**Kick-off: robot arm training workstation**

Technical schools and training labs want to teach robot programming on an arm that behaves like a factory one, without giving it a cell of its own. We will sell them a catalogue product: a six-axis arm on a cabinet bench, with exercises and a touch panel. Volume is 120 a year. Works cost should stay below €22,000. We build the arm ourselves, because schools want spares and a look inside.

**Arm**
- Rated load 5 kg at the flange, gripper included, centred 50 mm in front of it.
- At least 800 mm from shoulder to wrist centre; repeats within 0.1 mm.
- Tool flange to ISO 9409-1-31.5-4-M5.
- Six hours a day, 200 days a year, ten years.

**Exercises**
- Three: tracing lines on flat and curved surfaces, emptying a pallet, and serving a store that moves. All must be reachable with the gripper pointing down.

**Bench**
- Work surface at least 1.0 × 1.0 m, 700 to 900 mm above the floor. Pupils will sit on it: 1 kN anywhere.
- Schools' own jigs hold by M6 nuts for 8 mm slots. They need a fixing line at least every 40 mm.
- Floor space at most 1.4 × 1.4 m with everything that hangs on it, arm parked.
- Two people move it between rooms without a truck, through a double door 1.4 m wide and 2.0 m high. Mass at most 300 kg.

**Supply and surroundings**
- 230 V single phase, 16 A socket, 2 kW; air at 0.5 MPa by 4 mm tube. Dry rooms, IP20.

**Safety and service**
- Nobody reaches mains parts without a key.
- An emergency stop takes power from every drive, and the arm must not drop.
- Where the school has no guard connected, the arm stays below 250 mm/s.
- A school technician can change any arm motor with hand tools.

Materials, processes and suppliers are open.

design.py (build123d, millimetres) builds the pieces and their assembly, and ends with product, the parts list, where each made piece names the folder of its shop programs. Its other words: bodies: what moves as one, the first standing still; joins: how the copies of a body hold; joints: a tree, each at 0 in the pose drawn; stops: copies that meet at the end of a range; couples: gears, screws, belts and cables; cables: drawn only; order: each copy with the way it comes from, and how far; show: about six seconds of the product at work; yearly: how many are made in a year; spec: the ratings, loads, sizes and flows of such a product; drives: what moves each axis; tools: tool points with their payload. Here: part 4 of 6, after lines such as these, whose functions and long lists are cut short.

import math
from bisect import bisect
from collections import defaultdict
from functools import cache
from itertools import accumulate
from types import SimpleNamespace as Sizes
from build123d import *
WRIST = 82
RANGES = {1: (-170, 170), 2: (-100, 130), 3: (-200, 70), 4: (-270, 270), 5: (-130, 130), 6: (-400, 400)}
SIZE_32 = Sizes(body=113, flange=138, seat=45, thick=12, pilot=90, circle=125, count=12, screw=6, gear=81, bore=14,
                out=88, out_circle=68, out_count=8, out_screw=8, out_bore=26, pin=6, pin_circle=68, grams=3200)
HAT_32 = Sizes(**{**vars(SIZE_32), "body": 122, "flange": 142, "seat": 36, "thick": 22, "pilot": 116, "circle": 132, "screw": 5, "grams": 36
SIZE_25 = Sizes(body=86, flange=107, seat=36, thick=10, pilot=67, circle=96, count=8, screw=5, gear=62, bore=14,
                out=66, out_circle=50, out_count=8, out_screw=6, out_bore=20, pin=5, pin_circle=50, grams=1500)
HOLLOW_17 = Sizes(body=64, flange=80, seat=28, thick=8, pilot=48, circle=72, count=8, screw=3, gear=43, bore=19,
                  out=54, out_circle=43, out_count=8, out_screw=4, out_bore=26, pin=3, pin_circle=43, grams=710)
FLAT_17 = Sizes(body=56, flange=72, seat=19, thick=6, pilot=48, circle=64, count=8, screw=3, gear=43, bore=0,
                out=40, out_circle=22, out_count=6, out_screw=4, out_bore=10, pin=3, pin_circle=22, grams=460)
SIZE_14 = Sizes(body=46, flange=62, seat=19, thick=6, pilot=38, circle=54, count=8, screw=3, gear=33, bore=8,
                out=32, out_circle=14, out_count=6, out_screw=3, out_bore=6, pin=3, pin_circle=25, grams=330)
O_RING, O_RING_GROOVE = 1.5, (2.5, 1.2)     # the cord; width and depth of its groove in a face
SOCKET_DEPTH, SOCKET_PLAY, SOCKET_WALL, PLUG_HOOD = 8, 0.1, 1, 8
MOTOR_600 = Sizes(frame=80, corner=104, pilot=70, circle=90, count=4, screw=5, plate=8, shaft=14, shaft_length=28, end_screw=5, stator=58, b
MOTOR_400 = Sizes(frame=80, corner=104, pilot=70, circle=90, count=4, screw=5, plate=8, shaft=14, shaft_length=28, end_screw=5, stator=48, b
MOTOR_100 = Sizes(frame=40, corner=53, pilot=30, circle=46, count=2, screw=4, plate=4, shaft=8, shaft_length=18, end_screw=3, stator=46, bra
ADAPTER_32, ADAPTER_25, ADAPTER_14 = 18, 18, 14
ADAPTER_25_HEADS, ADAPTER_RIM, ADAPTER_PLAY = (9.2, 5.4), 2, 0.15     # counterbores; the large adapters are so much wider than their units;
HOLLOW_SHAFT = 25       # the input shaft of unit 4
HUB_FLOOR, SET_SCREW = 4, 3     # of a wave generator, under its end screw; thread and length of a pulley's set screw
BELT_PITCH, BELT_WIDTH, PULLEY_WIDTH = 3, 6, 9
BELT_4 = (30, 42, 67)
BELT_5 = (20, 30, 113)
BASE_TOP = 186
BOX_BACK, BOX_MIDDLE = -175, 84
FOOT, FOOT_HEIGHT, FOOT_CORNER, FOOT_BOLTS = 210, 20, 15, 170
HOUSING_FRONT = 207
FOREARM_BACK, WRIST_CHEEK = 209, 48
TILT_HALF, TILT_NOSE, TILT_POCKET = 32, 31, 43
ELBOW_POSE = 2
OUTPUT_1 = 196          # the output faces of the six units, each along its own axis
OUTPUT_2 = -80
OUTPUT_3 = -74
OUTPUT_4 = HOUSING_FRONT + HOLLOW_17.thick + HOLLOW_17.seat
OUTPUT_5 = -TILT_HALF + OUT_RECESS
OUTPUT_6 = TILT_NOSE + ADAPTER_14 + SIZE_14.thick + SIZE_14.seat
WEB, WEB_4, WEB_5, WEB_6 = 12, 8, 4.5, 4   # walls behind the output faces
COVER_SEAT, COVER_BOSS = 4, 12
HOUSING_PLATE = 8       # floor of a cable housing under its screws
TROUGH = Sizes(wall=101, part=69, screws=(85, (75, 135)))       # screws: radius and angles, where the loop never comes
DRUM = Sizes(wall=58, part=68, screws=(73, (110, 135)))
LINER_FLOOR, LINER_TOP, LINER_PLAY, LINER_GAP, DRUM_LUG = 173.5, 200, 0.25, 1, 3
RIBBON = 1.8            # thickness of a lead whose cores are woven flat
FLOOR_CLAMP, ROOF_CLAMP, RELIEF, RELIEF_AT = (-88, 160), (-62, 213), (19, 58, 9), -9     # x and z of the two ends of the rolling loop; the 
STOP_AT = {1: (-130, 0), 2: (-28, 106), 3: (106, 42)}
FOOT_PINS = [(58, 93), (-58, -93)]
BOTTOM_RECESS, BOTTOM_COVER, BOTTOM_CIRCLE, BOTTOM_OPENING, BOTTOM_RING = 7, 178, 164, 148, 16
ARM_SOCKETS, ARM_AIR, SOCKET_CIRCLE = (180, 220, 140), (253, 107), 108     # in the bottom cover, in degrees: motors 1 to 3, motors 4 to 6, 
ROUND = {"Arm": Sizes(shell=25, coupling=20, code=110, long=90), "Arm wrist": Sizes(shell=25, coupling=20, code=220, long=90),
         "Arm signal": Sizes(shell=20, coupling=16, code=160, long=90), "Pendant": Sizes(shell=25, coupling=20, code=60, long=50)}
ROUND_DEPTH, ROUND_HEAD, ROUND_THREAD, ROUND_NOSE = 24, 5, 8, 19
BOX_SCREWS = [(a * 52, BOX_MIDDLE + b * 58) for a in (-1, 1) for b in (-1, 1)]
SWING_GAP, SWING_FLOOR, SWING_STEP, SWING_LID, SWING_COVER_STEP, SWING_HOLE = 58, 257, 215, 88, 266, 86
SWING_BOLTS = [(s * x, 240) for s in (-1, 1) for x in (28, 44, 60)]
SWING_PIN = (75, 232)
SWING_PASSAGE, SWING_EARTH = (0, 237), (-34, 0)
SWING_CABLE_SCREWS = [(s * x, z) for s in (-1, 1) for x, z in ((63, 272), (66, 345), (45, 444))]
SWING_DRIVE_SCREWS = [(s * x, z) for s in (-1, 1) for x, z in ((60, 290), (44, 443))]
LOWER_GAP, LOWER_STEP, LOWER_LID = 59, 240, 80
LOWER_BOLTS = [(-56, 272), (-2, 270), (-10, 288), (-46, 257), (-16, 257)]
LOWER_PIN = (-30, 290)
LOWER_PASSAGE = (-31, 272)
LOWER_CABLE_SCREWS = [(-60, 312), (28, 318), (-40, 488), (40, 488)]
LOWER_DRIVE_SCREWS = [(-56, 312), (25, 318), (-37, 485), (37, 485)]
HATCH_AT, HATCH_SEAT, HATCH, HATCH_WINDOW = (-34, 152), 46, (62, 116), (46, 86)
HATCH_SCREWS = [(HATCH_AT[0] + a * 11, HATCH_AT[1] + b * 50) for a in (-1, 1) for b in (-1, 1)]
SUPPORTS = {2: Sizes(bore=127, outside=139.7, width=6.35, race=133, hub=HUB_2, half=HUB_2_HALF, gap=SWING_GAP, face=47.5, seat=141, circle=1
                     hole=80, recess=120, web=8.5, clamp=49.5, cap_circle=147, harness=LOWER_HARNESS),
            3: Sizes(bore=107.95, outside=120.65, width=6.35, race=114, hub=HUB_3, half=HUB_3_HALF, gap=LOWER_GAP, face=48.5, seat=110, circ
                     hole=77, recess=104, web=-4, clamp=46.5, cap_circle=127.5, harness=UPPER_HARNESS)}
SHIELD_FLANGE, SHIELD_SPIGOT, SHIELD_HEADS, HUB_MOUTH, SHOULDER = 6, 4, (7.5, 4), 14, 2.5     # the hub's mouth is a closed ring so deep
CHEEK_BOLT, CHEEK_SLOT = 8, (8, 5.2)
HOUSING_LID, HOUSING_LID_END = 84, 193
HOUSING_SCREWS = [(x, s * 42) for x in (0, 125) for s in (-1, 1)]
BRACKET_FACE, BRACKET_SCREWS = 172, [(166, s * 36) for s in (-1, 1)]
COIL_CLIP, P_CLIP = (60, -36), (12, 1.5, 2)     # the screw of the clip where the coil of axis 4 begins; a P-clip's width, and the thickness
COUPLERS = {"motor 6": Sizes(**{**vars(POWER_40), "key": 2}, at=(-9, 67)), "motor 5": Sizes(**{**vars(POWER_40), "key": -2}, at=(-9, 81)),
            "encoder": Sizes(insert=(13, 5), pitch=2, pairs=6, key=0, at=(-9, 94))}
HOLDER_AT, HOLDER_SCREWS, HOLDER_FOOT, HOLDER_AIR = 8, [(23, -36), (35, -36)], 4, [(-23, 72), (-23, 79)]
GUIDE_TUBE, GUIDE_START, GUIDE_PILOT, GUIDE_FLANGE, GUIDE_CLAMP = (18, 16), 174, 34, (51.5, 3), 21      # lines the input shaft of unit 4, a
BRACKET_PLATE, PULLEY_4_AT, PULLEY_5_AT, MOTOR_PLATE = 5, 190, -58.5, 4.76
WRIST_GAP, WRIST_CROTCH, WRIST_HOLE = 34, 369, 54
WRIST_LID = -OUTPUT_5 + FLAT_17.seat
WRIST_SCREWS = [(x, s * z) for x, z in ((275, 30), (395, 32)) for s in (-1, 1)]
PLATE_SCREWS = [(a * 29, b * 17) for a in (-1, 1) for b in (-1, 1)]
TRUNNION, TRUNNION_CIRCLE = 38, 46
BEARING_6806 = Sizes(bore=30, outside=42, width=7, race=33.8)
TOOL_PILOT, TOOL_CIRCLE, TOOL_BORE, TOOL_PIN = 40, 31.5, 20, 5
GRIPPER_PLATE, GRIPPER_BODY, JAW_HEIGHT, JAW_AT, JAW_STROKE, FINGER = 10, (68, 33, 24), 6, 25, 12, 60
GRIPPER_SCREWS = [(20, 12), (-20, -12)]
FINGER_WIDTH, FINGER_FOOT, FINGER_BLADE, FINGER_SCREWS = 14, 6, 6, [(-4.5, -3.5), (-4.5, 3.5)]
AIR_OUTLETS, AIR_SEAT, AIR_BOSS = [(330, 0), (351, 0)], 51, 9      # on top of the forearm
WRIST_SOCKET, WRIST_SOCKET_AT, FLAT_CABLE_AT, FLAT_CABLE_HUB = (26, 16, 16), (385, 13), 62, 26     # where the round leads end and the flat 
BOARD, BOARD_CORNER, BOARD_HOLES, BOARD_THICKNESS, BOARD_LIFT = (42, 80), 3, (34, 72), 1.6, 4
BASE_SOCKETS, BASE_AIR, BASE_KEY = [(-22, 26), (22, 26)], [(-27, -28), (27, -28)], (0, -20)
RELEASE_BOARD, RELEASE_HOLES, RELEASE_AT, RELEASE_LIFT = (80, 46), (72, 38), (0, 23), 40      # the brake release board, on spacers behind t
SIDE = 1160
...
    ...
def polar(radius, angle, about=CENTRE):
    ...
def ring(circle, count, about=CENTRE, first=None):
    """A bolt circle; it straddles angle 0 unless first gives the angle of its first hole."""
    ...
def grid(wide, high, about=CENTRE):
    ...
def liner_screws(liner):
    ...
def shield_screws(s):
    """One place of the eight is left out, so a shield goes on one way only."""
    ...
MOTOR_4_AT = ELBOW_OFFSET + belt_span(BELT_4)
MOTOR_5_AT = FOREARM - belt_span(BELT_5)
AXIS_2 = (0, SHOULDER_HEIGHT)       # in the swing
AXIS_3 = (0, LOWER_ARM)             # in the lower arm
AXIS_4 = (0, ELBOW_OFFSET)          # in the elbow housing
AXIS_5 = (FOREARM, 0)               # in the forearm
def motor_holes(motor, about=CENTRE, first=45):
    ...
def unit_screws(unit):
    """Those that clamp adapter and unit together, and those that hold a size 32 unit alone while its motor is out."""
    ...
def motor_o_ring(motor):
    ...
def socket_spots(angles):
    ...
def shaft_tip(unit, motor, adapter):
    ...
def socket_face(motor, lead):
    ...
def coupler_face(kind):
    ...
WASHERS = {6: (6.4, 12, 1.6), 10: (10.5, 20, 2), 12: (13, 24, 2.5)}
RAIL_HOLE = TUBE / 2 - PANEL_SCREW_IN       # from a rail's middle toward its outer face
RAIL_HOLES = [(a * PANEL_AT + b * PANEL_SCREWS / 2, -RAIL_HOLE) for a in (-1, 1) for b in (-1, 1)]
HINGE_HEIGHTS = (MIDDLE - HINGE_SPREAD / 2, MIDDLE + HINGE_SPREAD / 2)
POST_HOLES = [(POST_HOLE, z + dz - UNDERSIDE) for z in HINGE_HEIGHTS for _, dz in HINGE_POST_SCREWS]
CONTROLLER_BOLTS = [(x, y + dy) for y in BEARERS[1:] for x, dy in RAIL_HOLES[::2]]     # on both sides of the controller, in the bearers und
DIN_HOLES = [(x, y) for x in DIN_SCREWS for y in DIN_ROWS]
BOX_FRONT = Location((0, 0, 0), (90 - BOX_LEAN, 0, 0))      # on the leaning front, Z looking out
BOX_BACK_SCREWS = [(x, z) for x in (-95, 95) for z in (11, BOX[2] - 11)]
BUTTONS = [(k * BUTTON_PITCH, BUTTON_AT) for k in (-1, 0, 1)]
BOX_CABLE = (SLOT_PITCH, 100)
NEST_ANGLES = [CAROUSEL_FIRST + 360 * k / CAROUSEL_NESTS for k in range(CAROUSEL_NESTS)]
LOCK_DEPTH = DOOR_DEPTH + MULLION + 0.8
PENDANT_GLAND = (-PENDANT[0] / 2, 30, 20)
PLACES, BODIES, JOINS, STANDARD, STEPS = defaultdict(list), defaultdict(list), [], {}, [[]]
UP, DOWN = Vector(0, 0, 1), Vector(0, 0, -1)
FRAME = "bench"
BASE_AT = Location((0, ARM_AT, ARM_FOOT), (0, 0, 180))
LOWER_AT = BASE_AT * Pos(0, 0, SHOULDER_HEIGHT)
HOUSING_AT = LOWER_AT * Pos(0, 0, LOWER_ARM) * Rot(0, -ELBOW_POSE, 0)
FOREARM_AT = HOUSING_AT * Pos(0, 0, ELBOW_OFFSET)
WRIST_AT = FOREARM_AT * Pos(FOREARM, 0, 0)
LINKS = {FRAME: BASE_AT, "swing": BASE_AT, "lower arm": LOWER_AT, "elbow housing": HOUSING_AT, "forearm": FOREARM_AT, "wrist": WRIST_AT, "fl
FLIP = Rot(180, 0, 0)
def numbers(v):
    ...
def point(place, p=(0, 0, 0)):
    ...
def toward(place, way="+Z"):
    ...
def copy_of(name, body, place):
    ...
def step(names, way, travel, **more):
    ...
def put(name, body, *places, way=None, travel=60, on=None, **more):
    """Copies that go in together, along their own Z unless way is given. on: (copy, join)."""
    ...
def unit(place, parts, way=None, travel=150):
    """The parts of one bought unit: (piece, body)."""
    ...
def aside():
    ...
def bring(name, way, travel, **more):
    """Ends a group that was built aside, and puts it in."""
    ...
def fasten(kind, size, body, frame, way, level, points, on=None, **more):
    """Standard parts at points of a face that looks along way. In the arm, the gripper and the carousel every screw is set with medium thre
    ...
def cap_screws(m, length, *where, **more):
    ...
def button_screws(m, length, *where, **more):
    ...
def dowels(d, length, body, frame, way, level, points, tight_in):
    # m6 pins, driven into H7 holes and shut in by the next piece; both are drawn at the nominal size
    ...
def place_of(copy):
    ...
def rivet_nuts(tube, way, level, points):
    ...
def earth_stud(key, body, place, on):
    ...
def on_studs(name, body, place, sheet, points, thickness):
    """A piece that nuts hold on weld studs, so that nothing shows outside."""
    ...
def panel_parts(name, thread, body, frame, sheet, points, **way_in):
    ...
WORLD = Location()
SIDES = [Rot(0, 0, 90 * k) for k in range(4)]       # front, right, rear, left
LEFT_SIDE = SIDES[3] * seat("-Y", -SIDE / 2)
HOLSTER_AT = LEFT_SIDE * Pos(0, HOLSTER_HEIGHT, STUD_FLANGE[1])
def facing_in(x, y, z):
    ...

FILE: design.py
def weld_frame():
    aside()
    posts = put("Post", FRAME, *[Location((x * POST_AT, y * POST_AT, UNDERSIDE), (0, 0, turn)) for x, y, turn in ((-1, -1, 90), (1, -1, 0), (1, 1, 270), (-1, 1, 180))])
    rails = {}
    for name, z in (("Sill rail", UNDERSIDE + TUBE / 2), ("Head rail", LINTEL + TALL_TUBE / 2)):
        for k, side in enumerate(SIDES):
            rails[name, k] = put(name, FRAME, side * Location((0, -POST_AT, z), (0, 0, 180 * (k % 2 == 0))), way=toward(side, "-Y"), on=(posts[k], "weld"))
            JOINS.append([rails[name, k], posts[(k + 1) % 4], "weld"])
    across = {}
    for name, between, z, rows, way in (("Sill rail", "Sill rail", UNDERSIDE + TUBE / 2, BEARERS, DOWN), ("Cross member", "Head rail", LINTEL + TALL_TUBE / 2, CROSS_MEMBERS, UP),
                                        ("Floor ledge", "Sill rail", SILL - MULLION / 2, [s * (CLEAR - MULLION) / 2 for s in (-1, 1)], DOWN)):
        across[name] = put(name, FRAME, *[Pos(0, y, z) for y in rows], way=way, travel=90, on=(rails[between, 1], "weld"))
        JOINS.extend([member, rails[between, 3], "weld"] for member in across[name])
    JOINS.extend([ledge, rails["Sill rail", k], "weld"] for ledge, k in zip(across["Floor ledge"], (0, 2)))
    for member, y in zip(across["Cross member"], CROSS_MEMBERS):
        if y in CROSS_MEMBERS[::2]:
            put("Plank bolt sleeve", FRAME, *[Pos(x, y, LINTEL) for x in PLANK_BOLTS], way=DOWN, travel=90, on=(member, "weld"))
        if y in CROSS_MEMBERS[1:]:
            put("Arm bolt sleeve", FRAME, *[Pos(s * MOUNT_BOLTS[0] / 2, y, LINTEL) for s in (-1, 1)], way=DOWN, travel=90, on=(member, "weld"))
    for k in (0, 2):
        mullion = put("Mullion", FRAME, SIDES[k] * Pos(0, DOOR_DEPTH + MULLION / 2 - SIDE / 2, SILL), way=toward(SIDES[k], "-Y"), on=(rails["Sill rail", k], "weld"))
        JOINS.append([mullion, rails["Head rail", k], "weld"])
    for k, side in enumerate(SIDES):
        put("Rim", FRAME, side * Pos(0, (RIM - SIDE) / 2, FRAME_TOP + RIM / 2), on=(rails["Head rail", k], "weld"))
    for x, y in grid(2, 2):
        earth_stud(("frame", x, y), FRAME, Location((x * STUD_AT, y * (POST_AT - 8), SILL), (0, 0, -90 * y)), rails["Sill rail", int(y + 1)])
    put("Weld stud", FRAME, *[HOLSTER_AT * Pos(*p) for p in HOLSTER_STUDS], travel=20, on=(rails["Head rail", 3], "weld"))
    corners = [side * Pos(POST_AT, POST_AT, UNDERSIDE - CORNER_THICKNESS) for side in SIDES]
    for k, corner in enumerate(corners):
        piece = put("Corner plate", FRAME, corner, way=DOWN, on=(rails["Sill rail", (k + 1) % 4], "weld"))
        JOINS.append([piece, rails["Sill rail", (k + 2) % 4], "weld"])
    for k, post in enumerate(posts):
        rivet_nuts(post, ("-X", "-Y")[k % 2], -TUBE / 2, POST_HOLES)
        rivet_nuts(rails["Sill rail", k], "+Z", TUBE / 2, RAIL_HOLES if k % 2 else RAIL_HOLES[1:3])
        if k % 2:
            rivet_nuts(rails["Head rail", k], "-Z", -TALL_TUBE / 2, RAIL_HOLES)
    for bearer, y in zip(across["Sill rail"], BEARERS):
        rivet_nuts(bearer, "+Z", TUBE / 2, RAIL_HOLES[::3] + RAIL_HOLES[2:3] * (y != DIVIDER_AT))
    fasten("Nut", "M16", FRAME, WORLD, "-Z", UNDERSIDE - CORNER_THICKNESS, grid(2 * POST_AT, 2 * POST_AT))
    put("Levelling foot", FRAME, *[Pos(*p) for p in grid(2 * POST_AT, 2 * POST_AT)], way=DOWN)
    for x, y in grid(2 * CASTOR_AT, 2 * CASTOR_AT):
        unit(Location((x, y, 0), (0, 0, -90 * math.copysign(1, y))), [("Castor fork", FRAME), ("Castor wheel", FRAME)], DOWN, 30)
    bring("frame", UP, 100)


def shifted(points, by):
    return [(x + by[0], y + by[1]) for x, y in points]


LEG_SPOTS = {"Tracing leg": grid(*TRACING_LEGS, TRACING_AT) + grid(*CURVED_LEGS, CURVED_AT), "Pallet leg": shifted(PALLET_LEGS, PALLET_AT),
             "Carousel leg": grid(*CAROUSEL_LEGS, CAROUSEL_AT), "Panel post": shifted(BOX_POSTS, BOX_AT)}
PANEL_SEAL, CAROUSEL_SEAL = Pos(-2 * PLANK, HARNESS_AT, TOP), Pos(3 * PLANK, HARNESS_AT, TOP)


def bolt_planks(y, under):
    cap_screws(6, 85, FRAME, WORLD, "-Z", under, [(x, y) for x in PLANK_BOLTS])


def lay_top():
    spots = [p for points in LEG_SPOTS.values() for p in points]
    kinds = ("Plank", "Harness plank", "Bolted plank", "Socket plank", "Bolted plank", "Plank", "Entry plank")
    for k, name in zip(range(-3, 4), kinds):
        aside()
        put(name, FRAME, Pos(k * PLANK, 0, TOP))
        nuts = [Pos(PLANK_BOLTS[k + 3], y, FRAME_TOP + SLOT_LIP) * FLIP for y in CROSS_MEMBERS[::2]] + [Pos(x, y, TOP - SLOT_LIP) for x, y in spots if abs(x - k * PLANK) < PLANK / 2]
        put("Slot nut", FRAME, *nuts, way=WAYS["-Y"], travel=PLANK_LENGTH)
        bring(f"plank {k + 4}", UP, 40)
    fasten("Washer", "M6", FRAME, WORLD, "-Z", LINTEL, [(x, CROSS_MEMBERS[2]) for x in PLANK_BOLTS])
    bolt_planks(CROSS_MEMBERS[2], LINTEL - WASHERS[6][2])
    put("School lead seal", FRAME, *[Pos(3 * PLANK, y, TOP) for y in SCHOOL_AT], on=("Entry plank-1", "snap"))
    put("Panel lead seal", FRAME, PANEL_SEAL, on=("Harness plank-1", "snap"))
    put("Carousel lead seal", FRAME, CAROUSEL_SEAL, on=("Entry plank-1", "snap"))
    put("Arm bolt spacer", FRAME, *[Pos(*p, FRAME_TOP) for p in grid(*MOUNT_BOLTS, (0, ARM_AT))], travel=30)
    put("Mounting plate", FRAME, BASE_AT)
    cap_screws(10, 140, FRAME, BASE_AT, "+Z", -11, grid(*MOUNT_BOLTS))
    fasten("Washer", "M10", FRAME, WORLD, "-Z", LINTEL, grid(*MOUNT_BOLTS, (0, ARM_AT)))
    fasten("Lock nut", "M10", FRAME, WORLD, "-Z", LINTEL - WASHERS[10][2], grid(*MOUNT_BOLTS, (0, ARM_AT)))
    dowels(8, 20, FRAME, BASE_AT, "+Z", -10, FOOT_PINS, "Mounting plate-1")


FLOOR_TOP = SILL + SHEET
DIVIDER_FRONT = DIVIDER_AT - RAIL_HOLE - PANEL_SCREW_IN
PLATE_AT = seat("-Y", DIVIDER_FRONT - STANDOFF, (0, DIVIDER_MIDDLE))
HOOD_FRONT = DIVIDER_FRONT - STANDOFF - HOOD[0]
STUD_SEAT = SHEET + STUD_FLANGE[1]
SERVICE_AT = SIDES[1] * facing_in(PANEL_AT, -SIDE / 2, PANEL_MIDDLE)
RAILS = [*(PLATE_AT * Pos(0, y, THICK_SHEET) for y in DIN_ROWS), SERVICE_AT * Pos(PANEL_AT - AIR_RAIL_AT[0], AIR_RAIL_AT[1] - PANEL_MIDDLE, STUD_SEAT)]
RAIL_FACE = 7.5
# name: width, height and depth, its rail, place along that, grams, what it is sold as
DEVICES = {"Leakage breaker": ((36, 85, 70), 0, 330, 220, "residual current breaker 230 V 16 A 30 mA, 2 pole, DIN rail"),
           "Circuit breaker": ((36, 85, 70), 0, 270, 220, "circuit breaker 230 V C10, 2 pole, DIN rail"),
           "Contactor": ((45, 80, 85), 0, 200, 380, "safety contactor pair 230 V 12 A, coil 24 V, DIN rail"),
           "Power supply": ((55, 125, 110), 0, 110, 650, "power supply 230 V to 24 V 120 W, DIN rail"),
           "Safety relay": ((22.5, 100, 115), 0, -60, 200, "two-channel safety relay 24 V, DIN rail"),
           "PLC": ((130, 100, 75), 0, -180, 450, "PLC 24 V, 24 inputs, 16 outputs, DIN rail"),
           "Stepper driver": ((35, 115, 80), 0, -310, 280, "stepper driver 24 V 3 A, DIN rail"),
           "Terminal strip": ((260, 50, 45), 1, -160, 500, "terminal strip, 50 ways with earth blocks and fused 24 V ways, DIN rail"),
           "Encoder battery": ((36, 85, 60), 1, 60, 120, "lithium battery 3.6 V 8.5 Ah in a fused holder, DIN rail"),
           "Solenoid valve": ((30, 110, 45), 2, -35, 220, "5/2 double solenoid valve 24 V 1 W with silencers, on rail clip"),
           "Filter regulator": ((45, 130, 60), 2, 15, 350, "air filter regulator 0.5 MPa with gauge, automatic drain and lockable dump valve, on rail clip")}
CONTROLLER_PLACE = Pos(*CONTROLLER_AT, FLOOR_TOP)
CONTROLLER_LUGS = [CONTROLLER_PLACE * Pos(*p, CONTROLLER[2]) for p in CONTROLLER_EARTHS]
PENDANT_AT = HOLSTER_AT * Pos(0, SHEET + PENDANT[1] / 2, 2 * SHEET)
LEAD_HOOK_PLACE = LEFT_SIDE * Pos(*LEAD_HOOK_AT, STUD_FLANGE[1])
PANELS = [("Vent panel", 1, -1), ("Service panel", 1, 1), ("Pendant panel", 3, -1), ("Vent panel", 3, 1)]


def clip_devices(row, rail):
    for name, (_, its_row, x, *_) in DEVICES.items():
        if its_row == row:
            put(name, FRAME, RAILS[row] * Pos(x, 0, RAIL_FACE), on=(rail, "snap"))


def fit_controller():
    """Four brackets tie its case to the bearers under its feet."""
    put("Controller", FRAME, CONTROLLER_PLACE, path=[[0, 0, 10], [SIDE, 0, 0]])
    for x, y in CONTROLLER_BOLTS:
        side = math.copysign(1, x - CONTROLLER_AT[0])
        bracket = seat("+Z", FLOOR_TOP, (CONTROLLER_AT[0] + side * CONTROLLER[0] / 2, y), 90 * side)
        put("Controller bracket", FRAME, bracket, path=[[10 * side, 0, 10], [SIDE * side, 0, 0]])
        button_screws(5, 10, FRAME, bracket, "-Y", -THICK_SHEET, CONTROLLER_SCREWS)
    button_screws(5, 16, FRAME, WORLD, "+Z", FLOOR_TOP + THICK_SHEET, CONTROLLER_BOLTS)
    put("Ring lug", FRAME, *CONTROLLER_LUGS, travel=20)
    cap_screws(4, 10, FRAME, CONTROLLER_PLACE, "+Z", CONTROLLER[2] + 1.5, CONTROLLER_EARTHS)


def hang_pendant():
    holster = put("Pendant holster", FRAME, HOLSTER_AT, travel=20)
    fasten("Nut", "M4", FRAME, HOLSTER_AT, "+Z", SHEET, HOLSTER_STUDS)
    aside()
    put("Pendant", FRAME, PENDANT_AT, on=(holster, "rests"))
    put("Cable gland", FRAME, PENDANT_AT * seat("-X", PENDANT_GLAND[0], PENDANT_GLAND[1:]), travel=15)
    bring("pendant", None, 0, path=[[0, 0, HOLSTER_LIP], numbers(toward(LEFT_SIDE) * 100)])
    put("Pendant plug", FRAME, LEFT_SIDE * Pos(*PENDANT_SOCKET_AT, ROUND_HEAD))


def fit_cabinet():
    put("Floor", FRAME, Pos(0, 0, SILL), way=WAYS["+X"], travel=SIDE)
    put("Drain grommet", FRAME, seat("-Z", SILL, DRAIN_AT), travel=30, on=("Floor-1", "snap"))
    button_screws(5, 12, FRAME, WORLD, "+Z", FLOOR_TOP, [(x, y + dy) for y in BEARERS[1:] for x, dy in RAIL_HOLES[3:]])
    divider_feet = [(x, DIVIDER_AT + dy) for x, dy in RAIL_HOLES[::3]]
    aside()
    put("Divider", FRAME, divider := facing_in(0, DIVIDER_FRONT, DIVIDER_MIDDLE))
    put("Cable clip", FRAME, clip := seat("-Y", DIVIDER_FRONT, DIVIDER_CLIP_AT))
    button_screws(4, 10, FRAME, clip, "+Z", 3, CLIP_SCREWS)
    fasten("Nut", "M4", FRAME, clip, "-Z", -SHEET, CLIP_SCREWS)
    put("Divider grommet", FRAME, *[divider * Pos(*p) * FLIP for p in DIVIDER_HOLES], on=("Divider-1", "snap"))
    put("Spacer", FRAME, *[PLATE_AT * Pos(*p, -STANDOFF) for p in grid(*BACK_PLATE_POSTS)])
    button_screws(5, 10, FRAME, divider, "+Z", SHEET, grid(*BACK_PLATE_POSTS))
    bring("divider", WAYS["+X"], SIDE)
    put("Slotted shim", FRAME, *[seat("+Z", FLOOR_TOP, p, 180) for p in divider_feet], way=WAYS["-Y"], travel=SIDE / 2)
    button_screws(5, 16, FRAME, WORLD, "+Z", FLOOR_TOP + SHIM + SHEET, divider_feet)
    bolt_planks(DIVIDER_AT, LINTEL - SHEET)
    aside()
    put("Electrical plate", FRAME, PLATE_AT)
    fasten("Clinch nut", "M4", FRAME, PLATE_AT, "-Z", 0, DIN_HOLES, on=("Electrical plate-1", "press"))
    rails = put("DIN rail", FRAME, *RAILS[:2])
    button_screws(4, 6, FRAME, PLATE_AT, "+Z", THICK_SHEET + 1, DIN_HOLES)
    for row, rail in enumerate(rails):
        clip_devices(row, rail)
    STEPS[0].append({"group": "electrics", "steps": STEPS.pop()})
    step(["@electrics"], None, 0, path=[[0, -10, 0], [SIDE, 0, 0]])
    button_screws(5, 10, FRAME, PLATE_AT, "+Z", THICK_SHEET, grid(*BACK_PLATE_POSTS))
    fit_controller()
    for k, (name, side, end) in enumerate(PANELS):
        place = SIDES[side] * facing_in(end * PANEL_AT, -SIDE / 2, PANEL_MIDDLE)
        aside()
        sheet = put(name, FRAME, place)
        earth_stud(("panel", 2 - side, end * (2 - side)), FRAME, place * Location((end * (PANEL_AT - STUD_AT), STUD_HEIGHT - PANEL_MIDDLE, SHEET), (0, 0, -90)), sheet)
        if side == 1:
            fan = (-end * FAN_OFF, FAN_HEIGHT - PANEL_MIDDLE)
            put("Fan", FRAME, place * Pos(*fan, SHEET))
            button_screws(4, 30, FRAME, place, "-Z", 0, grid(FAN_HOLES, FAN_HOLES, fan))
            fasten("Nut", "M4", FRAME, place, "+Z", SHEET + 25, grid(FAN_HOLES, FAN_HOLES, fan))
            on_studs("P-clip 6", FRAME, place * seat("+Z", STUD_SEAT, (end * (PANEL_AT - FEED_CLIPS[0]), FEED_CLIPS[1] - PANEL_MIDDLE), -90), sheet, [CENTRE], P_CLIP[2])
        if name == "Service panel":
            for fitting, (y, d) in zip(("Air bulkhead", "Mains inlet", "Signal socket"), SERVICE_HOLES):
                panel_parts(fitting, d, FRAME, place * FLIP, SHEET, [(PANEL_AT - y, PANEL_MIDDLE - SERVICE_HEIGHT)])
            clip_devices(2, on_studs("Air rail", FRAME, RAILS[2], sheet, [(x, 0) for x in AIR_RAIL_STUDS], 1))
        if name == "Pendant panel":
            panel_parts("Pendant socket", ROUND["Pendant"].shell, FRAME, LEFT_SIDE, SHEET, [PENDANT_SOCKET_AT])
            on_studs("Lead hook", FRAME, LEAD_HOOK_PLACE, sheet, LEAD_HOOK_STUDS, 3)
        bring(f"panel {k + 1}", toward(place, "-Z"), 100)
        put("Slotted shim", FRAME, *[place * seat("-Y", PANEL[1] / 2 + SHIM, (s * PANEL_SCREWS / 2, PANEL_SCREW_IN), 180) for s in (-1, 1)], way=toward(place, "-Z"), travel=50)
        for way in ("+Y", "-Y"):
            for x in (-PANEL_SCREWS / 2, PANEL_SCREWS / 2):
                doorway = [0, math.copysign(SIDE, point(place, (x, 0, 0)).Y - DIVIDER_AT), 0]
                button_screws(5, 12, FRAME, place, way, inward(way, 0, PANEL[1] / 2 - SHEET), [(x, PANEL_SCREW_IN)],
                              path=[numbers(toward(place, way) * 25), numbers(toward(place) * 70), doorway])


# On each side the right-hand leaf locks behind the mullion, and traps the other by its two hooks: no door opens without the key.
DOORS = {"right door": (0, 1), "left door": (0, -1), "rear left door": (2, 1), "rear right door": (2, -1)}      # side of the cabinet, and hand
LOCKS = {0: ("lock", "right door", "Switch door"), 2: ("rear lock", "rear left door", "Lock door")}     # by side: the joint, and the body and piece of its leaf
LOCK_PLACES = {k: SIDES[k] * seat("-Y", -SIDE / 2, LOCK_AT) for k in LOCKS}
HUNG = {}       # each door's copy, the place of its lower hinge, and that hinge's leaves


def hang_doors():
    catches = [(x, RAIL_HOLE - POST_AT) for x, _ in RAIL_HOLES[1:3]]
    for face in SIDES[::2]:
        put("Door catch", FRAME, *[face * Pos(*p, SILL) for p in catches])
        button_screws(5, 25, FRAME, face, "+Z", SILL + 12, catches, path=[[0, 0, 40], numbers(toward(face, "-Y") * 100)])
    for body, (k, hand) in DOORS.items():
        face, locks, lock, cam = SIDES[k], hand > 0, LOCK_PLACES[k], f"{LOCKS[k][0]} cam"
        front, hinges = face * seat("-Y", -SIDE / 2), [face * Location((hand * HINGE_AXIS[0], -HINGE_AXIS[1], z), (0, 180 * (hand < 0), 0)) for z in HINGE_HEIGHTS]
        aside()
        leaf = put(LOCKS[k][2] if locks else "Plain door", body, face * facing_in(hand * DOOR_AT, -SIDE / 2, MIDDLE))
        earth_stud(("door", hand * (1 - k), k - 1), body, face * facing_in(hand * STUD_AT, SHEET - SIDE / 2, STUD_HEIGHT) * Rot(0, 0, -90), leaf)
        if not locks:
            put("Door hook", body, *[face * Pos(0, -SIDE / 2, z - HOOK[2] / 2) for z in HINGE_HEIGHTS], way=toward(face, "+Y"), travel=30, on=(leaf, "weld"))
        put("Flush pull", body, front * Location((hand * PULL_AT, MIDDLE, 0), (0, 0, 180 * (hand < 0))), on=(leaf, "snap"))
        leaves = [unit(hinge, [("Hinge post leaf", FRAME), ("Hinge door leaf", body)], toward(front), 30) for hinge in hinges]
        HUNG[body] = leaf, hinges[0], leaves[0]
        holes = [(hand * (HINGE_AXIS[0] + x), z + dz) for z in HINGE_HEIGHTS for x, dz in HINGE_DOOR_SCREWS]
        button_screws(5, 10, body, face, "-Y", -SIDE / 2 - HINGE_LEAF, holes)
        fasten("Nut", "M5", body, face, "+Y", SHEET - SIDE / 2, holes)
        if body == "right door":
            on_studs("Cable clip", body, facing_in(CLIP_AT[0], STUD_SEAT - SIDE / 2, CLIP_AT[1]), leaf, CLIP_SCREWS, 3)
            panel_parts("Main switch", 32, body, front, SHEET, [SWITCH_AT])
        if locks:
            unit(lock, [("Lock body", body), ("Lock cam", cam)], travel=70)
            put("Ring nut M22", body, lock * Pos(0, 0, -SHEET) * FLIP, travel=70)
        # The hooked leaf goes in aslant, hooks first, and is then swung to its post.
        hook_in = {"turn": {"at": numbers(point(face, (0, DOOR_DEPTH - SIDE / 2, MIDDLE))), "axis": [0, 0, 1], "angle": 3},
                   "path": [numbers(toward(face, "-X") * (HOOK[1] + 2)), numbers(toward(front) * 100)]}
        bring(body, toward(front), 100, **({} if locks else hook_in))
        button_screws(5, 16, FRAME, face, "-Y", -SIDE / 2 - HINGE_LEAF, [(hand * (HINGE_AXIS[0] + x), z + dz) for z in HINGE_HEIGHTS for x, dz in HINGE_POST_SCREWS])
        if locks:
            round_mullion = [numbers(toward(face, move)) for move in ((0, 20, 0), (-250, 0, 0), (0, -200, 0))]
            put("Lock tongue", cam, lock * Pos(0, 0, -LOCK_DEPTH - 3), path=round_mullion)
            button_screws(5, 10, cam, lock, "-Z", -LOCK_DEPTH - 3, [CENTRE], path=round_mullion)


UNITS = {1: BASE_AT * seat("-Z", OUTPUT_1), 2: LOWER_AT * seat("+Y", OUTPUT_2), 3: HOUSING_AT * seat("+Y", OUTPUT_3),
         4: HOUSING_AT * seat("-X", OUTPUT_4, AXIS_4), 5: FOREARM_AT * seat("-Y", OUTPUT_5, AXIS_5), 6: WRIST_AT * seat("-X", OUTPUT_6)}
OUTPUTS = {**UNITS, 3: UNITS[3] * Rot(0, 0, ELBOW_POSE)}
UNIT_KINDS = {1: ("32", HAT_32), 2: ("32 ratio 120", SIZE_32), 3: ("25", SIZE_25), 4: ("17 hollow", HOLLOW_17), 5: ("17 flat", FLAT_17), 6: ("14", SIZE_14)}
MOTOR_KINDS = {1: ("600 W", MOTOR_600), 2: ("600 W", MOTOR_600), 3: ("400 W", MOTOR_400), 4: ("100 W", MOTOR_100), 5: ("100 W", MOTOR_100), 6: ("100 W", MOTOR_100)}
CARRIERS = {1: (FRAME, "swing"), 2: ("lower arm", "swing"), 3: ("elbow housing", "lower arm"), 4: ("elbow housing", "forearm"), 5: ("forearm", "wrist"), 6: ("wrist", "flange")}
ADAPTERS = {1: (ADAPTER_32, 180), 2: (ADAPTER_32, -90), 3: (ADAPTER_25, 0), 6: (ADAPTER_14, 0)}     # thickness, and the way the motor's sockets look
MOTORS = {n: UNITS[n] * Pos(0, 0, UNIT_KINDS[n][1].seat + UNIT_KINDS[n][1].thick + thick) * Rot(0, 0, turn) for n, (thick, turn) in ADAPTERS.items()}
MOTORS.update({4: HOUSING_AT * seat("-X", BRACKET_FACE, (0, MOTOR_4_AT)), 5: FOREARM_AT * seat("+Y", -WRIST_LID, (MOTOR_5_AT, 0), 180)})
PLUGS = {f"{lead} {n}": MOTORS[n] * socket_face(MOTOR_KINDS[n][1], lead) for n in RANGES for lead in ("motor", "encoder")}
REDUCER, MOTOR, PULLEYS = {}, {}, {}        # the copies of each axis


def fit_reducer(n):
    """Where the motor is in line, the wave generator comes later, on its shaft."""
    kind, (case, output) = UNIT_KINDS[n][0], CARRIERS[n]
    held, driven = ("Flexspline", "Circular spline") if UNIT_KINDS[n][1] is HAT_32 else ("Circular spline", "Flexspline")
    parts = [(held, case), ("Roller bearing", case), (driven, output), ("Wave generator", f"input {n}")][:3 if n in ADAPTERS else 4]
    REDUCER[n] = [*step([copy_of(f"{part} {kind}", body, (OUTPUTS if body == output else UNITS)[n]) for part, body in parts], toward(UNITS[n]), 200)]


def fit_motor(n):
    kind, case = MOTOR_KINDS[n][0], CARRIERS[n][0]
    parts = [("Stator", case), ("Rotor", f"input {n}" if n in ADAPTERS else f"motor {n}"), ("Brake", case), ("Encoder", case)]
    keyed_to_unit = Rot(0, 0, -ADAPTERS[n][1] if n in ADAPTERS else 0)
    MOTOR[n] = step([copy_of(f"{part} {kind}", body, MOTORS[n] * keyed_to_unit if part == "Rotor" else MOTORS[n]) for part, body in parts], toward(MOTORS[n]), 150)


def push_in(name, body, place, socket, way):
    """A plug comes in along way, and is pushed home in its socket."""
    put(name, body, place, path=[numbers(toward(place) * (SOCKET_DEPTH + 0.5)), numbers(toward(LINKS[body], way) * 150)], on=(socket, "snap"))


def plug_motor(n, way):
    """The farther plug goes in first."""
    body, plugs = CARRIERS[n][0], {"Small motor plug" if MOTOR_KINDS[n][1] is MOTOR_100 else "Motor plug": PLUGS[f"motor {n}"], "Encoder plug": PLUGS[f"encoder {n}"]}
    for name in sorted(plugs, key=lambda name: plugs[name].position.dot(toward(LINKS[body], way))):
        push_in(name, body, plugs[name], MOTOR[n][0], way)


def couple_wrist():
    body, faces = "elbow housing", {f"{lead.capitalize()} coupler": HOUSING_AT * coupler_face(kind) for lead, kind in COUPLERS.items()}
    aside()
    holder = put("Plug holder", body, HOUSING_AT)
    sockets = [put(f"{name} socket", body, face, way=toward(face, "-Z"), travel=20, on=(holder, "snap")) for name, face in faces.items()]
    bring("plug holder", toward(HOUSING_AT), 80)
    cap_screws(4, 12, body, HOUSING_AT, "+Z", HOUSING_LID + HOLDER_FOOT, HOLDER_SCREWS)
    for (name, face), socket in zip(faces.items(), sockets):
        push_in(f"{name} plug", body, face, socket, "+Z")


def coaxial_drive(n, screw_length, short_screws=0):
    """The dowel is pressed into the bare unit, with the anvil in its open cup.
    The wave generator is locked on the motor's shaft, and goes into the greased cup with it; so does the adapter."""
    (kind, size), motor, case, thick = UNIT_KINDS[n], MOTOR_KINDS[n][1], CARRIERS[n][0], ADAPTERS[n][0]
    (both, alone), passes, squeezed = unit_screws(size), size.gear < motor.pilot, O_RING_GROOVE[1] / 2

    def fit_adapter():
        put("Base motor adapter" if size is HAT_32 else f"Motor adapter {kind.split()[0]}", case, MOTORS[n] * Pos(0, 0, -thick), travel=150)
        put(f"O-ring {motor_o_ring(motor)}", case, MOTORS[n] * Pos(0, 0, -squeezed), travel=150)

    def screw_adapter():
        if screw_length:
            cap_screws(size.screw, screw_length, case, MOTORS[n], "+Z", -ADAPTER_25_HEADS[1] * (size is SIZE_25), both)

    def screw_motor():
        cap_screws(motor.screw, 16 if motor.screw == 5 else 10, case, MOTORS[n], "+Z", motor.plate, motor_holes(motor))

    aside()
    fit_reducer(n)
    output_dowel(n)
    bring(f"unit {n}", toward(UNITS[n]), 200)
    if alone:
        cap_screws(size.screw, short_screws, case, MOTORS[n], "+Z", -thick, alone)
    put(f"O-ring {size.pilot}", case, MOTORS[n] * Pos(0, 0, squeezed - thick), travel=150)
    if passes:
        fit_adapter()
        screw_adapter()
    aside()
    if not passes:
        fit_adapter()
    fit_motor(n)
    if not passes:
        screw_motor()
    REDUCER[n].append(put(f"Wave generator {kind}", f"input {n}", UNITS[n], way=toward(UNITS[n], "-Z")))
    cap_screws(motor.end_screw, 12 if motor.end_screw == 5 else 8, f"input {n}", UNITS[n], "-Z", shaft_tip(size, motor, thick) - HUB_FLOOR, [CENTRE])
    bring(f"motor {n}", toward(UNITS[n]), 170)
    if passes:
        screw_motor()
    else:
        screw_adapter()


def output_dowel(n):
    size = UNIT_KINDS[n][1]
    dowels(size.pin, {6: 16, 5: 14, 3: 8}[size.pin], CARRIERS[n][1], OUTPUTS[n], "-Z", 1.5 * size.pin, [(size.pin_circle / 2, 0)], REDUCER[n][2])


def output_screws(n, web, length):
    size = UNIT_KINDS[n][1]
    cap_screws(size.out_screw, length, CARRIERS[n][1], OUTPUTS[n], "-Z", -web, ring(size.out_circle, size.out_count))


def put_cover(name, body, way, level, screws):
    put(name, body, LINKS[body], way=toward(LINKS[body], way))
    cap_screws(4, 12, body, LINKS[body], way, inward(way, level, -COVER_SEAT), screws)

def fit_shield(n, joint):
    s, body = SUPPORTS[n], CARRIERS[n][0]
    place = LINKS[body] * seat("+Y", s.face)
    aside()
    piece = put(f"{joint} shield", body, place)
    put(HARNESS_CLAMPS[n], body, place * seat("-Z", s.web, (-s.clamp, 0), 90), travel=30, on=(piece, "press"))
    bring(f"shield {n}", toward(place), 80)
    cap_screws(4, 10, body, place, "+Z", SHIELD_FLANGE - SHIELD_HEADS[1], shield_screws(s))


def cable_housing(n, name, joint, link, axis, bolts, pin, passage):
    """The cheek is slid on with its bolts loose, the axis is run through its range so that the bearing finds its place, and then the bolts are tightened."""
    s, (hub_body, body) = SUPPORTS[n], CARRIERS[n]
    frame = LINKS[body]
    dowels(5, 12, body, frame, "+Y", s.gap - 7, [pin], link)
    aside()
    housing = put(name, body, frame)
    rings = unit(frame * seat("-Y", s.gap + s.width, axis), [(f"{joint} bearing outer ring", body), (f"{joint} bearing inner ring", hub_body)], travel=40)
    JOINS.append([rings[0], housing, "press"])
    put(f"{joint} bearing cap", body, cap := frame * seat("-Y", s.gap, axis), travel=20)
    button_screws(3, 6, body, cap, "+Z", SHEET, ring(s.cap_circle, 6))
    bring(name.lower(), toward(frame, "+Y"), 100)
    cap_screws(CHEEK_BOLT, 20, body, frame, "+Y", s.gap + HOUSING_PLATE, bolts)
    put(HARNESS_CLAMPS[n], body, frame * seat("+Y", s.gap + HOUSING_PLATE + 2, passage), on=(housing, "press"))


def pulley(n, teeth, body, place, way=None):
    """The key drives it, and a set screw keeps it in line."""
    PULLEYS[n, body] = put(f"Pulley {teeth}T", body, place, way=way, travel=30)
    fasten("Set screw", f"M{SET_SCREW}x{SET_SCREW}", body, place, "+Y", PULLEY_BORES[teeth] / 2 + SET_SCREW, [(0, PULLEY_WIDTH / 2)])


def belt(name, body, place):
    step([copy_of(name, body, place)], None, 0, in_place="wound")  # an endless belt, hung on the flanged pulley and slid onto the open one with the motor slid in


def stop_pin(n):
    body = CARRIERS[n][0]
    put("Swing stop", body, LINKS[body] * (seat("+Z", BASE_TOP, STOP_AT[n]) if n == 1 else seat("-Y", -SUPPORTS[n].half, STOP_AT[n])))


PULLEY_BORES = {**dict.fromkeys((BELT_4[0], *BELT_5[:2]), MOTOR_100.shaft), BELT_4[1]: HOLLOW_SHAFT}
HARNESS_CLAMPS = {2: "Harness clamp", 3: "Upper harness clamp"}
BOTTOM_AT = BASE_AT * Pos(0, 0, BOTTOM_RECESS - THICK_SHEET) * FLIP
BOTTOM_SOCKETS, BOTTOM_AIR = ([(x, -y) for x, y in socket_spots(angles)] for angles in (ARM_SOCKETS, ARM_AIR))
ARM_CONNECTORS = dict(zip(ROUND, BOTTOM_SOCKETS))
EARTH_LUG = BASE_AT * Pos(*SWING_EARTH, OUTPUT_1 + WEB)
COIL_CLIP_AT = HOUSING_AT * seat("-Z", HOUSING_LID + P_CLIP[2], COIL_CLIP, -90)
WRIST_SOCKET_PLACE = FOREARM_AT * seat("+Y", WRIST_LID, WRIST_SOCKET_AT)
BOARD_AT = LOWER_AT * seat("-Y", HATCH_SEAT - BOARD_LIFT, HATCH_AT)
CONNECTORS = BASE_AT * Plane(spot("-X", BOX_BACK, (0, BOX_MIDDLE)), x_dir=(0, -1, 0), z_dir=(-1, 0, 0)).location
RELEASE_PLACE = CONNECTORS * Pos(*RELEASE_AT, -RELEASE_LIFT) * Rot(0, 180, 0)
GRIPPER = WRIST_AT * seat("+X", WRIST + GRIPPER_PLATE)
JAWS = {name: GRIPPER * Rot(0, 0, turn) * Pos(JAW_AT, 0, GRIPPER_BODY[2]) for name, turn in (("near finger", 0), ("far finger", 180))}


def build_base():
    aside()
    put("Base", FRAME, BASE_AT)
    put("Harness clamp", FRAME, BASE_AT * seat("+Z", FLOOR_CLAMP[1], (FLOOR_CLAMP[0], 0), 90), on=("Base-1", "press"))
    coaxial_drive(1, 50, 30)
    plug_motor(1, "-X")
    aside()
    put("Bottom cover", FRAME, BOTTOM_AT * FLIP)
    for name, at in ARM_CONNECTORS.items():
        panel_parts(f"{name} socket", ROUND[name].shell, FRAME, BOTTOM_AT, THICK_SHEET, [at])
    panel_parts("Arm air union", 12, FRAME, BOTTOM_AT, THICK_SHEET, BOTTOM_AIR)
    bring("bottom cover", DOWN, 60)
    button_screws(4, 10, FRAME, BASE_AT, "-Z", BOTTOM_RECESS - THICK_SHEET, ring(BOTTOM_CIRCLE, 4))
    put("Harness trough", FRAME, BASE_AT)
    button_screws(4, 10, FRAME, BASE_AT, "+Z", LINER_FLOOR, liner_screws(TROUGH))
    put("Lip seal axis 1", FRAME, BASE_AT * Pos(0, 0, BASE_TOP), on=("Base-1", "press"))
    stop_pin(1)
    bring("base", UP, 100)
    for p in grid(FOOT_BOLTS, FOOT_BOLTS):
        fasten("Washer", "M12", FRAME, BASE_AT, "+Z", FOOT_HEIGHT, [p], path=[[0, 0, 10], numbers(toward(BASE_AT, (0, p[1], 0)))])
    cap_screws(12, 45, FRAME, BASE_AT, "+Z", FOOT_HEIGHT + WASHERS[12][2], grid(FOOT_BOLTS, FOOT_BOLTS))
    for name, at in ARM_CONNECTORS.items():
        put(f"{name} plug", FRAME, BOTTOM_AT * Pos(*at, ROUND_HEAD), path=[[0, 0, -170], [0, SIDE / 2, 0]])
    aside()
    put("Connector plate", FRAME, CONNECTORS)
    for name, thread, points in (("Signal socket", 20, BASE_SOCKETS), ("Spare air port", 12, BASE_AIR), ("Brake key switch", 22, [BASE_KEY])):
        panel_parts(name, thread, FRAME, CONNECTORS * Pos(0, 0, THICK_SHEET), THICK_SHEET, points)
    put("Board spacer", FRAME, *[RELEASE_PLACE * Pos(*p, -RELEASE_LIFT) for p in grid(*RELEASE_HOLES)])
    button_screws(3, 8, FRAME, CONNECTORS, "+Z", THICK_SHEET, grid(*RELEASE_HOLES, RELEASE_AT))
    put("Brake release board", FRAME, RELEASE_PLACE, travel=20)
    button_screws(3, 8, FRAME, RELEASE_PLACE, "+Z", BOARD_THICKNESS, grid(*RELEASE_HOLES))
    bring("connector plate", toward(CONNECTORS), 80)
    button_screws(4, 8, FRAME, BASE_AT, "-X", BOX_BACK - THICK_SHEET, BOX_SCREWS)


def build_arm():
    aside()
    put("Swing", "swing", BASE_AT)
    put("Harness clamp", "swing", BASE_AT * seat("-Z", ROOF_CLAMP[1], (ROOF_CLAMP[0], 0), 90), on=("Swing-1", "press"))
    put("Harness drum", "swing", BASE_AT, way=DOWN)
    button_screws(4, 12, "swing", BASE_AT, "-Z", LINER_TOP - DRUM_LUG, liner_screws(DRUM), path=[[0, 0, -60]])
    bring("swing", UP, 60)
    output_screws(1, WEB, 25)
    put("Ring lug", "swing", EARTH_LUG, travel=280)
    cap_screws(4, 10, "swing", EARTH_LUG, "+Z", 1.5, [CENTRE])
    put("Swing plug", "swing", BASE_AT * Pos(0, 0, SWING_FLOOR), on=("Swing-1", "snap"))

    aside()
    put("Lower arm", "lower arm", LOWER_AT)
    coaxial_drive(2, 45, 25)
    plug_motor(2, "+Y")
    fit_shield(2, "Shoulder")
    stop_pin(2)
    bring("lower arm", toward(LOWER_AT, "+Y"), 250)
    output_screws(2, WEB, 25)
    cable_housing(2, "Swing cable housing", "Shoulder", "Swing-1", AXIS_2, SWING_BOLTS, SWING_PIN, SWING_PASSAGE)

    aside()
    put("Elbow housing", "elbow housing", HOUSING_AT)
    coaxial_drive(3, 35)
    plug_motor(3, "+Z")
    fit_shield(3, "Elbow")
    stop_pin(3)
    bring("elbow housing", toward(LOWER_AT, "+Y"), 250)
    output_screws(3, WEB, 25)
    cable_housing(3, "Lower arm cable housing", "Elbow", "Lower arm-1", AXIS_3, LOWER_BOLTS, LOWER_PIN, LOWER_PASSAGE)

    ahead = toward(HOUSING_AT, "+X")
    aside()
    fit_reducer(4)
    pulley(4, BELT_4[1], "input 4", HOUSING_AT * seat("-X", PULLEY_4_AT, AXIS_4))
    output_dowel(4)
    bring("unit 4", ahead, 80)
    cap_screws(3, 14, "elbow housing", HOUSING_AT, "+X", HOUSING_FRONT + HOLLOW_17.thick, ring(HOLLOW_17.circle, HOLLOW_17.count, AXIS_4))
    aside()
    put("Motor bracket", "elbow housing", HOUSING_AT)
    fit_motor(4)
    cap_screws(4, 12, "elbow housing", MOTORS[4], "+Z", MOTOR_100.plate, motor_holes(MOTOR_100))
    fasten("Nut", "M4", "elbow housing", HOUSING_AT, "+X", BRACKET_FACE + BRACKET_PLATE, motor_holes(MOTOR_100, (0, MOTOR_4_AT), -45))
    pulley(4, BELT_4[0], "motor 4", HOUSING_AT * seat("-X", PULLEY_4_AT, (0, MOTOR_4_AT)), ahead)
    bring("motor 4", toward(HOUSING_AT), 80)
    cap_screws(4, 16, "elbow housing", HOUSING_AT, "+Z", HOUSING_LID + 8, BRACKET_SCREWS)
    belt("Belt 201", "elbow housing", HOUSING_AT * seat("-X", PULLEY_4_AT, AXIS_4, -90))
    plug_motor(4, "+Z")
    put("P-clip 12", "elbow housing", COIL_CLIP_AT, way=toward(HOUSING_AT))
    cap_screws(4, 10, "elbow housing", HOUSING_AT, "+Z", HOUSING_LID + P_CLIP[2], [COIL_CLIP])
    couple_wrist()

    aside()
    put("Forearm", "forearm", FOREARM_AT)
    put("Lip seal axis 4", "forearm", FOREARM_AT * seat("-X", FOREARM_BACK), on=("Forearm-1", "press"))
    bring("forearm", ahead, 80)
    guide = put("Guide tube", "forearm", FOREARM_AT * seat("+X", OUTPUT_4 + WEB_4), travel=340)
    output_screws(4, WEB_4 + GUIDE_FLANGE[1], 20)
    put("Bundle clamp", "forearm", place_of(guide) * Pos(0, 0, GUIDE_FLANGE[1]), travel=270, on=(guide, "press"))
    put("Air outlet", "forearm", *[FOREARM_AT * seat("+Z", AIR_SEAT, p) for p in AIR_OUTLETS], travel=20)
    put("Forearm plug", "forearm", FOREARM_AT * seat("+X", WRIST_CROTCH), travel=140, on=("Forearm-1", "snap"))

    aside()
    put("Wrist housing", "wrist", WRIST_AT)
    unit(WRIST_AT * seat("+Y", TILT_HALF - BEARING_6806.width), [("Bearing outer ring", "wrist"), ("Bearing inner ring", "forearm")], travel=40)
    JOINS.append(["Bearing outer ring-1", "Wrist housing-1", "press"])  # a transition fit, between its shoulder and the trunnion's
    bring("wrist housing", ahead, 130)
    aside()
    fit_reducer(5)
    pulley(5, BELT_5[1], "input 5", FOREARM_AT * seat("-Y", PULLEY_5_AT, AXIS_5))
    output_dowel(5)
    bring("unit 5", toward(UNITS[5]), 60)
    cap_screws(3, 12, "forearm", UNITS[5], "+Z", FLAT_17.seat + FLAT_17.thick, ring(FLAT_17.circle, FLAT_17.count))
    output_screws(5, WEB_5, 10)
    put("Wrist trunnion", "forearm", trunnion := FOREARM_AT * seat("+Y", WRIST_LID, AXIS_5))
    cap_screws(3, 10, "forearm", trunnion, "+Z", 4, ring(TRUNNION_CIRCLE, 4))
    put("Cable bush", "forearm", trunnion * Pos(0, 0, 4), on=("Wrist trunnion-1", "snap"))
    aside()
    put("Motor plate", "forearm", MOTORS[5] * Pos(0, 0, -MOTOR_PLATE))
    fit_motor(5)
    cap_screws(4, 8, "forearm", MOTORS[5], "+Z", MOTOR_100.plate, motor_holes(MOTOR_100))
    pulley(5, BELT_5[0], "motor 5", FOREARM_AT * seat("-Y", PULLEY_5_AT, (MOTOR_5_AT, 0), 180))
    bring("motor 5", toward(UNITS[5]), 110)
    button_screws(4, 12, "forearm", MOTORS[5], "-Z", -MOTOR_PLATE, PLATE_SCREWS)
    belt("Belt 339", "forearm", FOREARM_AT * seat("-Y", PULLEY_5_AT, AXIS_5, 180))
    plug_motor(5, "+Y")

    aside()
    coaxial_drive(6, 0)
    bring("drive 6", ahead, 120)
    cap_screws(3, 25, "wrist", UNITS[6], "-Z", SIZE_14.seat, ring(SIZE_14.circle, SIZE_14.count))
    put("Wrist plug", "wrist", MOTORS[6] * seat("+X", MOTOR_100.frame / 2, (0, TILT_NOSE)), on=(MOTOR[6][0], "snap"))
    put("Wrist socket", "forearm", WRIST_SOCKET_PLACE, travel=30)
    cap_screws(4, 10, "forearm", WRIST_SOCKET_PLACE, "+Z", 3, [CENTRE])
    aside()
    put("Tool flange", "flange", flange := WRIST_AT * seat("+X", OUTPUT_6))
    dowels(5, 12, "flange", flange, "+Z", WRIST - OUTPUT_6 - 6, [polar(TOOL_CIRCLE / 2, 90)], "Tool flange-1")
    bring("tool flange", ahead, 40)
    output_screws(6, WEB_6, 10)

    put("Gripper adapter", "flange", GRIPPER * Pos(0, 0, -GRIPPER_PLATE))
    cap_screws(5, 10, "flange", GRIPPER, "+Z", -5.4, ring(TOOL_CIRCLE, 4))
    step([copy_of("Gripper body", "flange", GRIPPER), *[copy_of("Gripper jaw", name, place) for name, place in JAWS.items()]], ahead, 40)
    cap_screws(4, 25, "flange", GRIPPER, "+Z", GRIPPER_BODY[2] - 6, [(x, -y) for x, y in GRIPPER_SCREWS])
    for name, jaw in JAWS.items():
        put("Finger", name, jaw * Pos(0, 0, JAW_HEIGHT))
        cap_screws(3, 10, name, jaw, "+Z", JAW_HEIGHT + FINGER_FOOT, FINGER_SCREWS)

    aside()
    put("Board hatch", "lower arm", LOWER_AT)
    put("Encoder board", "lower arm", BOARD_AT)
    fasten("Tapping screw", "2.9x9.5", "lower arm", BOARD_AT, "+Z", BOARD_THICKNESS, grid(*BOARD_HOLES))
    bring("hatch", toward(LOWER_AT, "+Y"), 60)
    button_screws(4, 10, "lower arm", LOWER_AT, "+Y", HATCH_SEAT + 3, HATCH_SCREWS)
    put_cover("Swing drive cover", "swing", "-Y", OUTPUT_2 - WEB, SWING_DRIVE_SCREWS)
    put_cover("Swing cable cover", "swing", "+Y", SWING_LID, SWING_CABLE_SCREWS)
    put_cover("Elbow drive cover", "lower arm", "-Y", OUTPUT_3 - WEB, LOWER_DRIVE_SCREWS)
    put_cover("Elbow cable cover", "lower arm", "+Y", LOWER_LID, LOWER_CABLE_SCREWS)
    put_cover("Housing top cover", "elbow housing", "+Z", HOUSING_LID, HOUSING_SCREWS)
    put_cover("Wrist belt cover", "forearm", "-Y", -WRIST_LID, WRIST_SCREWS)
    put_cover("Wrist cable cover", "forearm", "+Y", WRIST_LID, WRIST_SCREWS)


TABLE_AT = Pos(*CAROUSEL_AT, TOP + CAROUSEL_HEIGHT + PLATE)
PALLET_PLACE = Pos(*PALLET_AT, TOP + PALLET_HEIGHT)
BOX_PLACE = Pos(*BOX_AT, TOP + BOX_HEIGHT)


def fit_fixtures():
    def deck(name, place, legs, body=FRAME, length=20):
        put(name, body, place)
        fasten("Sunk screw", f"M6x{length}", body, place, "+Z", PLATE, legs)

    for name, points in LEG_SPOTS.items():
        fasten("Stud", "M6x20", FRAME, WORLD, "+Z", TOP + 12.5, points)
        put(name, FRAME, *[Pos(*p, TOP) for p in points])
    deck("Tracing plate", tracing := Pos(*TRACING_AT, TOP + TRACING_HEIGHT), grid(*TRACING_LEGS))
    put("Paper clamp", FRAME, tracing * Pos(0, CLAMP_AT, PLATE))
    button_screws(5, 12, FRAME, tracing, "+Z", PLATE + CLAMP[2], [(s * CLAMP_SCREWS / 2, CLAMP_AT) for s in (-1, 1)])
    deck("Rear plate", rear := Pos(*CURVED_AT, TOP + TRACING_HEIGHT), grid(*CURVED_LEGS))
    put("Curved block", FRAME, rear * Pos(0, HUMP_AT, PLATE))
    button_screws(5, 20, FRAME, rear, "-Z", 0, [(s * HUMP_SCREWS / 2, HUMP_AT) for s in (-1, 1)])
    aside()
    put("Pen holder", FRAME, holder := rear * Pos(*PEN_AT, PLATE - NEST), on=("Rear plate-1", "rests"))
    put("Pen", FRAME, holder * Pos(0, 0, PEN_HOLDER[2]), travel=100)
    fasten("Set screw", "M4x12", FRAME, holder, "+Y", PEN / 2 + 12, [(0, PEN_HOLDER[2] / 2)])
    bring("pen", UP, 80)
    deck("Pallet plate", PALLET_PLACE, PALLET_LEGS)
    put("Block", FRAME, *[PALLET_PLACE * Pos(*p, PLATE - NEST) for p in PALLET_NESTS[:6]], on=("Pallet plate-1", "rests"))

    deck("Carousel base", TABLE_AT * Pos(0, 0, -PLATE), grid(*CAROUSEL_LEGS))
    unit(TABLE_AT, [("Rotary table case", FRAME), ("Rotary table output", "carousel")])
    cap_screws(5, 16, FRAME, TABLE_AT, "+Z", 8, grid(TABLE_UNIT_HOLES, TABLE_UNIT_HOLES))
    deck("Carousel disc", top := TABLE_AT * Pos(0, 0, TABLE_UNIT[1]), ring(TABLE_CIRCLE, 4), "carousel", 16)
    nests = [top * Pos(*polar(CAROUSEL_CIRCLE / 2, a), PLATE - NEST) * Rot(0, 0, a + 90) for a in NEST_ANGLES]
    put("Block", "carousel", *nests[:7], nests[8], on=("Carousel disc-1", "rests"))
    put("Green block", "carousel", nests[7], on=("Carousel disc-1", "rests"))

    aside()
    put("Panel box", FRAME, BOX_PLACE)
    fasten("Clinch nut", "M3", FRAME, BOX_PLACE, "-Y", BOX[1] - SHEET, BOX_BACK_SCREWS, on=("Panel box-1", "press"))
    earth_stud("box", FRAME, BOX_PLACE * Pos(-SLOT_PITCH, BOX_CABLE[1], SHEET), "Panel box-1")
    for x, way in ((-BOX[0] / 2, "-X"), (BOX[0] / 2 - SHEET, "+X")):
        put("Panel box side", FRAME, BOX_PLACE * seat("+X", x), way=WAYS[way], on=("Panel box-1", "weld"))
    bring("panel box", UP, 40)
    button_screws(6, 12, FRAME, BOX_PLACE, "+Z", SHEET, BOX_POSTS)
    front = BOX_PLACE * BOX_FRONT
    unit(front * Pos(0, SCREEN_AT), [("Screen case", FRAME), ("Screen glass", FRAME)], travel=60)
    JOINS.extend([["Screen case-1", "Panel box-1", "snap"], ["Screen glass-1", "Screen case-1", "glue"]])
    over_lip = [numbers(toward(front) * -50), [0, 0, 30], [0, BOX[1], 0]]
    panel_parts("Push button", 22, FRAME, front, SHEET, BUTTONS[:2], path=over_lip)
    panel_parts("Stop button", 22, FRAME, front, SHEET, BUTTONS[2:], path=over_lip)
    put("Box grommet", FRAME, BOX_PLACE * seat("-Z", 0, BOX_CABLE), on=("Panel box-1", "snap"))
    put("Panel box back", FRAME, BOX_PLACE * seat("-Y", BOX[1] + SHEET), way=WAYS["+Y"], travel=30)
    cap_screws(3, 6, FRAME, BOX_PLACE, "+Y", BOX[1] + SHEET, BOX_BACK_SCREWS)


for stage in (weld_frame, lay_top, fit_cabinet, build_base, hang_doors, build_arm, fit_fixtures, hang_pendant):
    stage()


# ================================================================ cables and air tubes
# Every loop of the arm's harness is clamped at both ends; between the clamps its leads lie loose in a greased sleeve, which is not drawn
CABLES = []
ORANGE_LEAD, GREEN_LEAD, AIR_TUBE, EARTH_LEAD = "#e07b1a rubber", "#2f8f4e rubber", "#2a62b8 plastic", "#9ab82a rubber"
# Across each lead. Motors 1 to 3: 4 x 0.75 + 2 x 0.25 mm2; motors 4 to 6: 4 x 0.34 + 2 x 0.25; ETFE cores for 600 V. The trunk has six screened pairs and three supply cores.
LEADS = {**{f"motor {n}": (6 if n < 4 else 5, ORANGE_LEAD) for n in RANGES}, **{f"encoder {n}": (3, GREEN_LEAD) for n in RANGES},
         "trunk": (6, GREEN_LEAD), "air 1": (4, AIR_TUBE), "air 2": (4, AIR_TUBE), "earth": (3, EARTH_LEAD)}
# Where each lead lies: in the band through axes 1 and 2, in the band through axis 3, and in the round bundle through axis 4.
LOWER_LAY = {"motor 4": (-11.5, 2.7), "motor 2": (-6, 2.2), "trunk": (0, 2.2), "motor 3": (6, 2.2), "motor 5": (11.5, 2.7),
             "air 1": (-11.5, -2.3), "motor 6": (-4, -2.5), "encoder 1": (3, -2), "earth": (8, -2.2), "air 2": (11.5, -2.3)}
# Between the two clamps of axis 1 the leads have no jackets: their cores run on unbroken, woven into ribbons that lie in four layers between the air tubes.
FLAT_LAY = {name: (u, layer * RIBBON) for name, u, layer in (("trunk", 0, 1.5), ("motor 2", -4.5, 0.5), ("motor 3", 4.5, 0.5), ("motor 4", -5, -0.5), ("motor 5", 5, -0.5),
                                                             ("motor 6", -5, -1.5), ("encoder 1", 2.5, -1.5), ("earth", 7.5, -1.5), ("air 1", -11, 0), ("air 2", 11, 0))}
UPPER_LAY = {"motor 4": (-10, 2), "motor 3": (-4.5, 1.5), "motor 5": (1, 2), "motor 6": (6, 2), "air 1": (10.5, 2),
             "encoder 4": (-10, -2.5), "encoder 3": (-4.5, -3), "encoder 5": (1, -2.5), "encoder 6": (6, -2.5), "air 2": (10.5, -2)}
WRIST_LAY = {"motor 5": (3.6, 0), "encoder 5": (2.4, 3.9), "air 1": (-1.2, 3.9), "motor 6": (-3.6, 0), "encoder 6": (-2.4, -3.9), "air 2": (1.2, -3.9)}


def within(body, *points, frame=None):
    return [(body, point(frame or LINKS[body], p)) for p in points]


def bench(*points):
    return within(FRAME, *points, frame=WORLD)


def rounded(d, corners):
    """Straight runs between corners, each rounded to a little over three diameters: body, point and way at both ends of each run."""
    ways = [(b - a).normalized() for (_, a), (_, b) in zip(corners, corners[1:])]
    through = [(*corners[0], ways[0])]
    for (body, p), a, b in zip(corners[1:], ways, ways[1:]):
        lead = max(3.15 * d * math.tan(math.radians(a.get_angle(b)) / 2), 3)
        if a.get_angle(b) > 0.5:
            through += [(body, p - a * lead, a), (body, p + b * lead, b)]
    return [*through, (*corners[-1], ways[-1])]
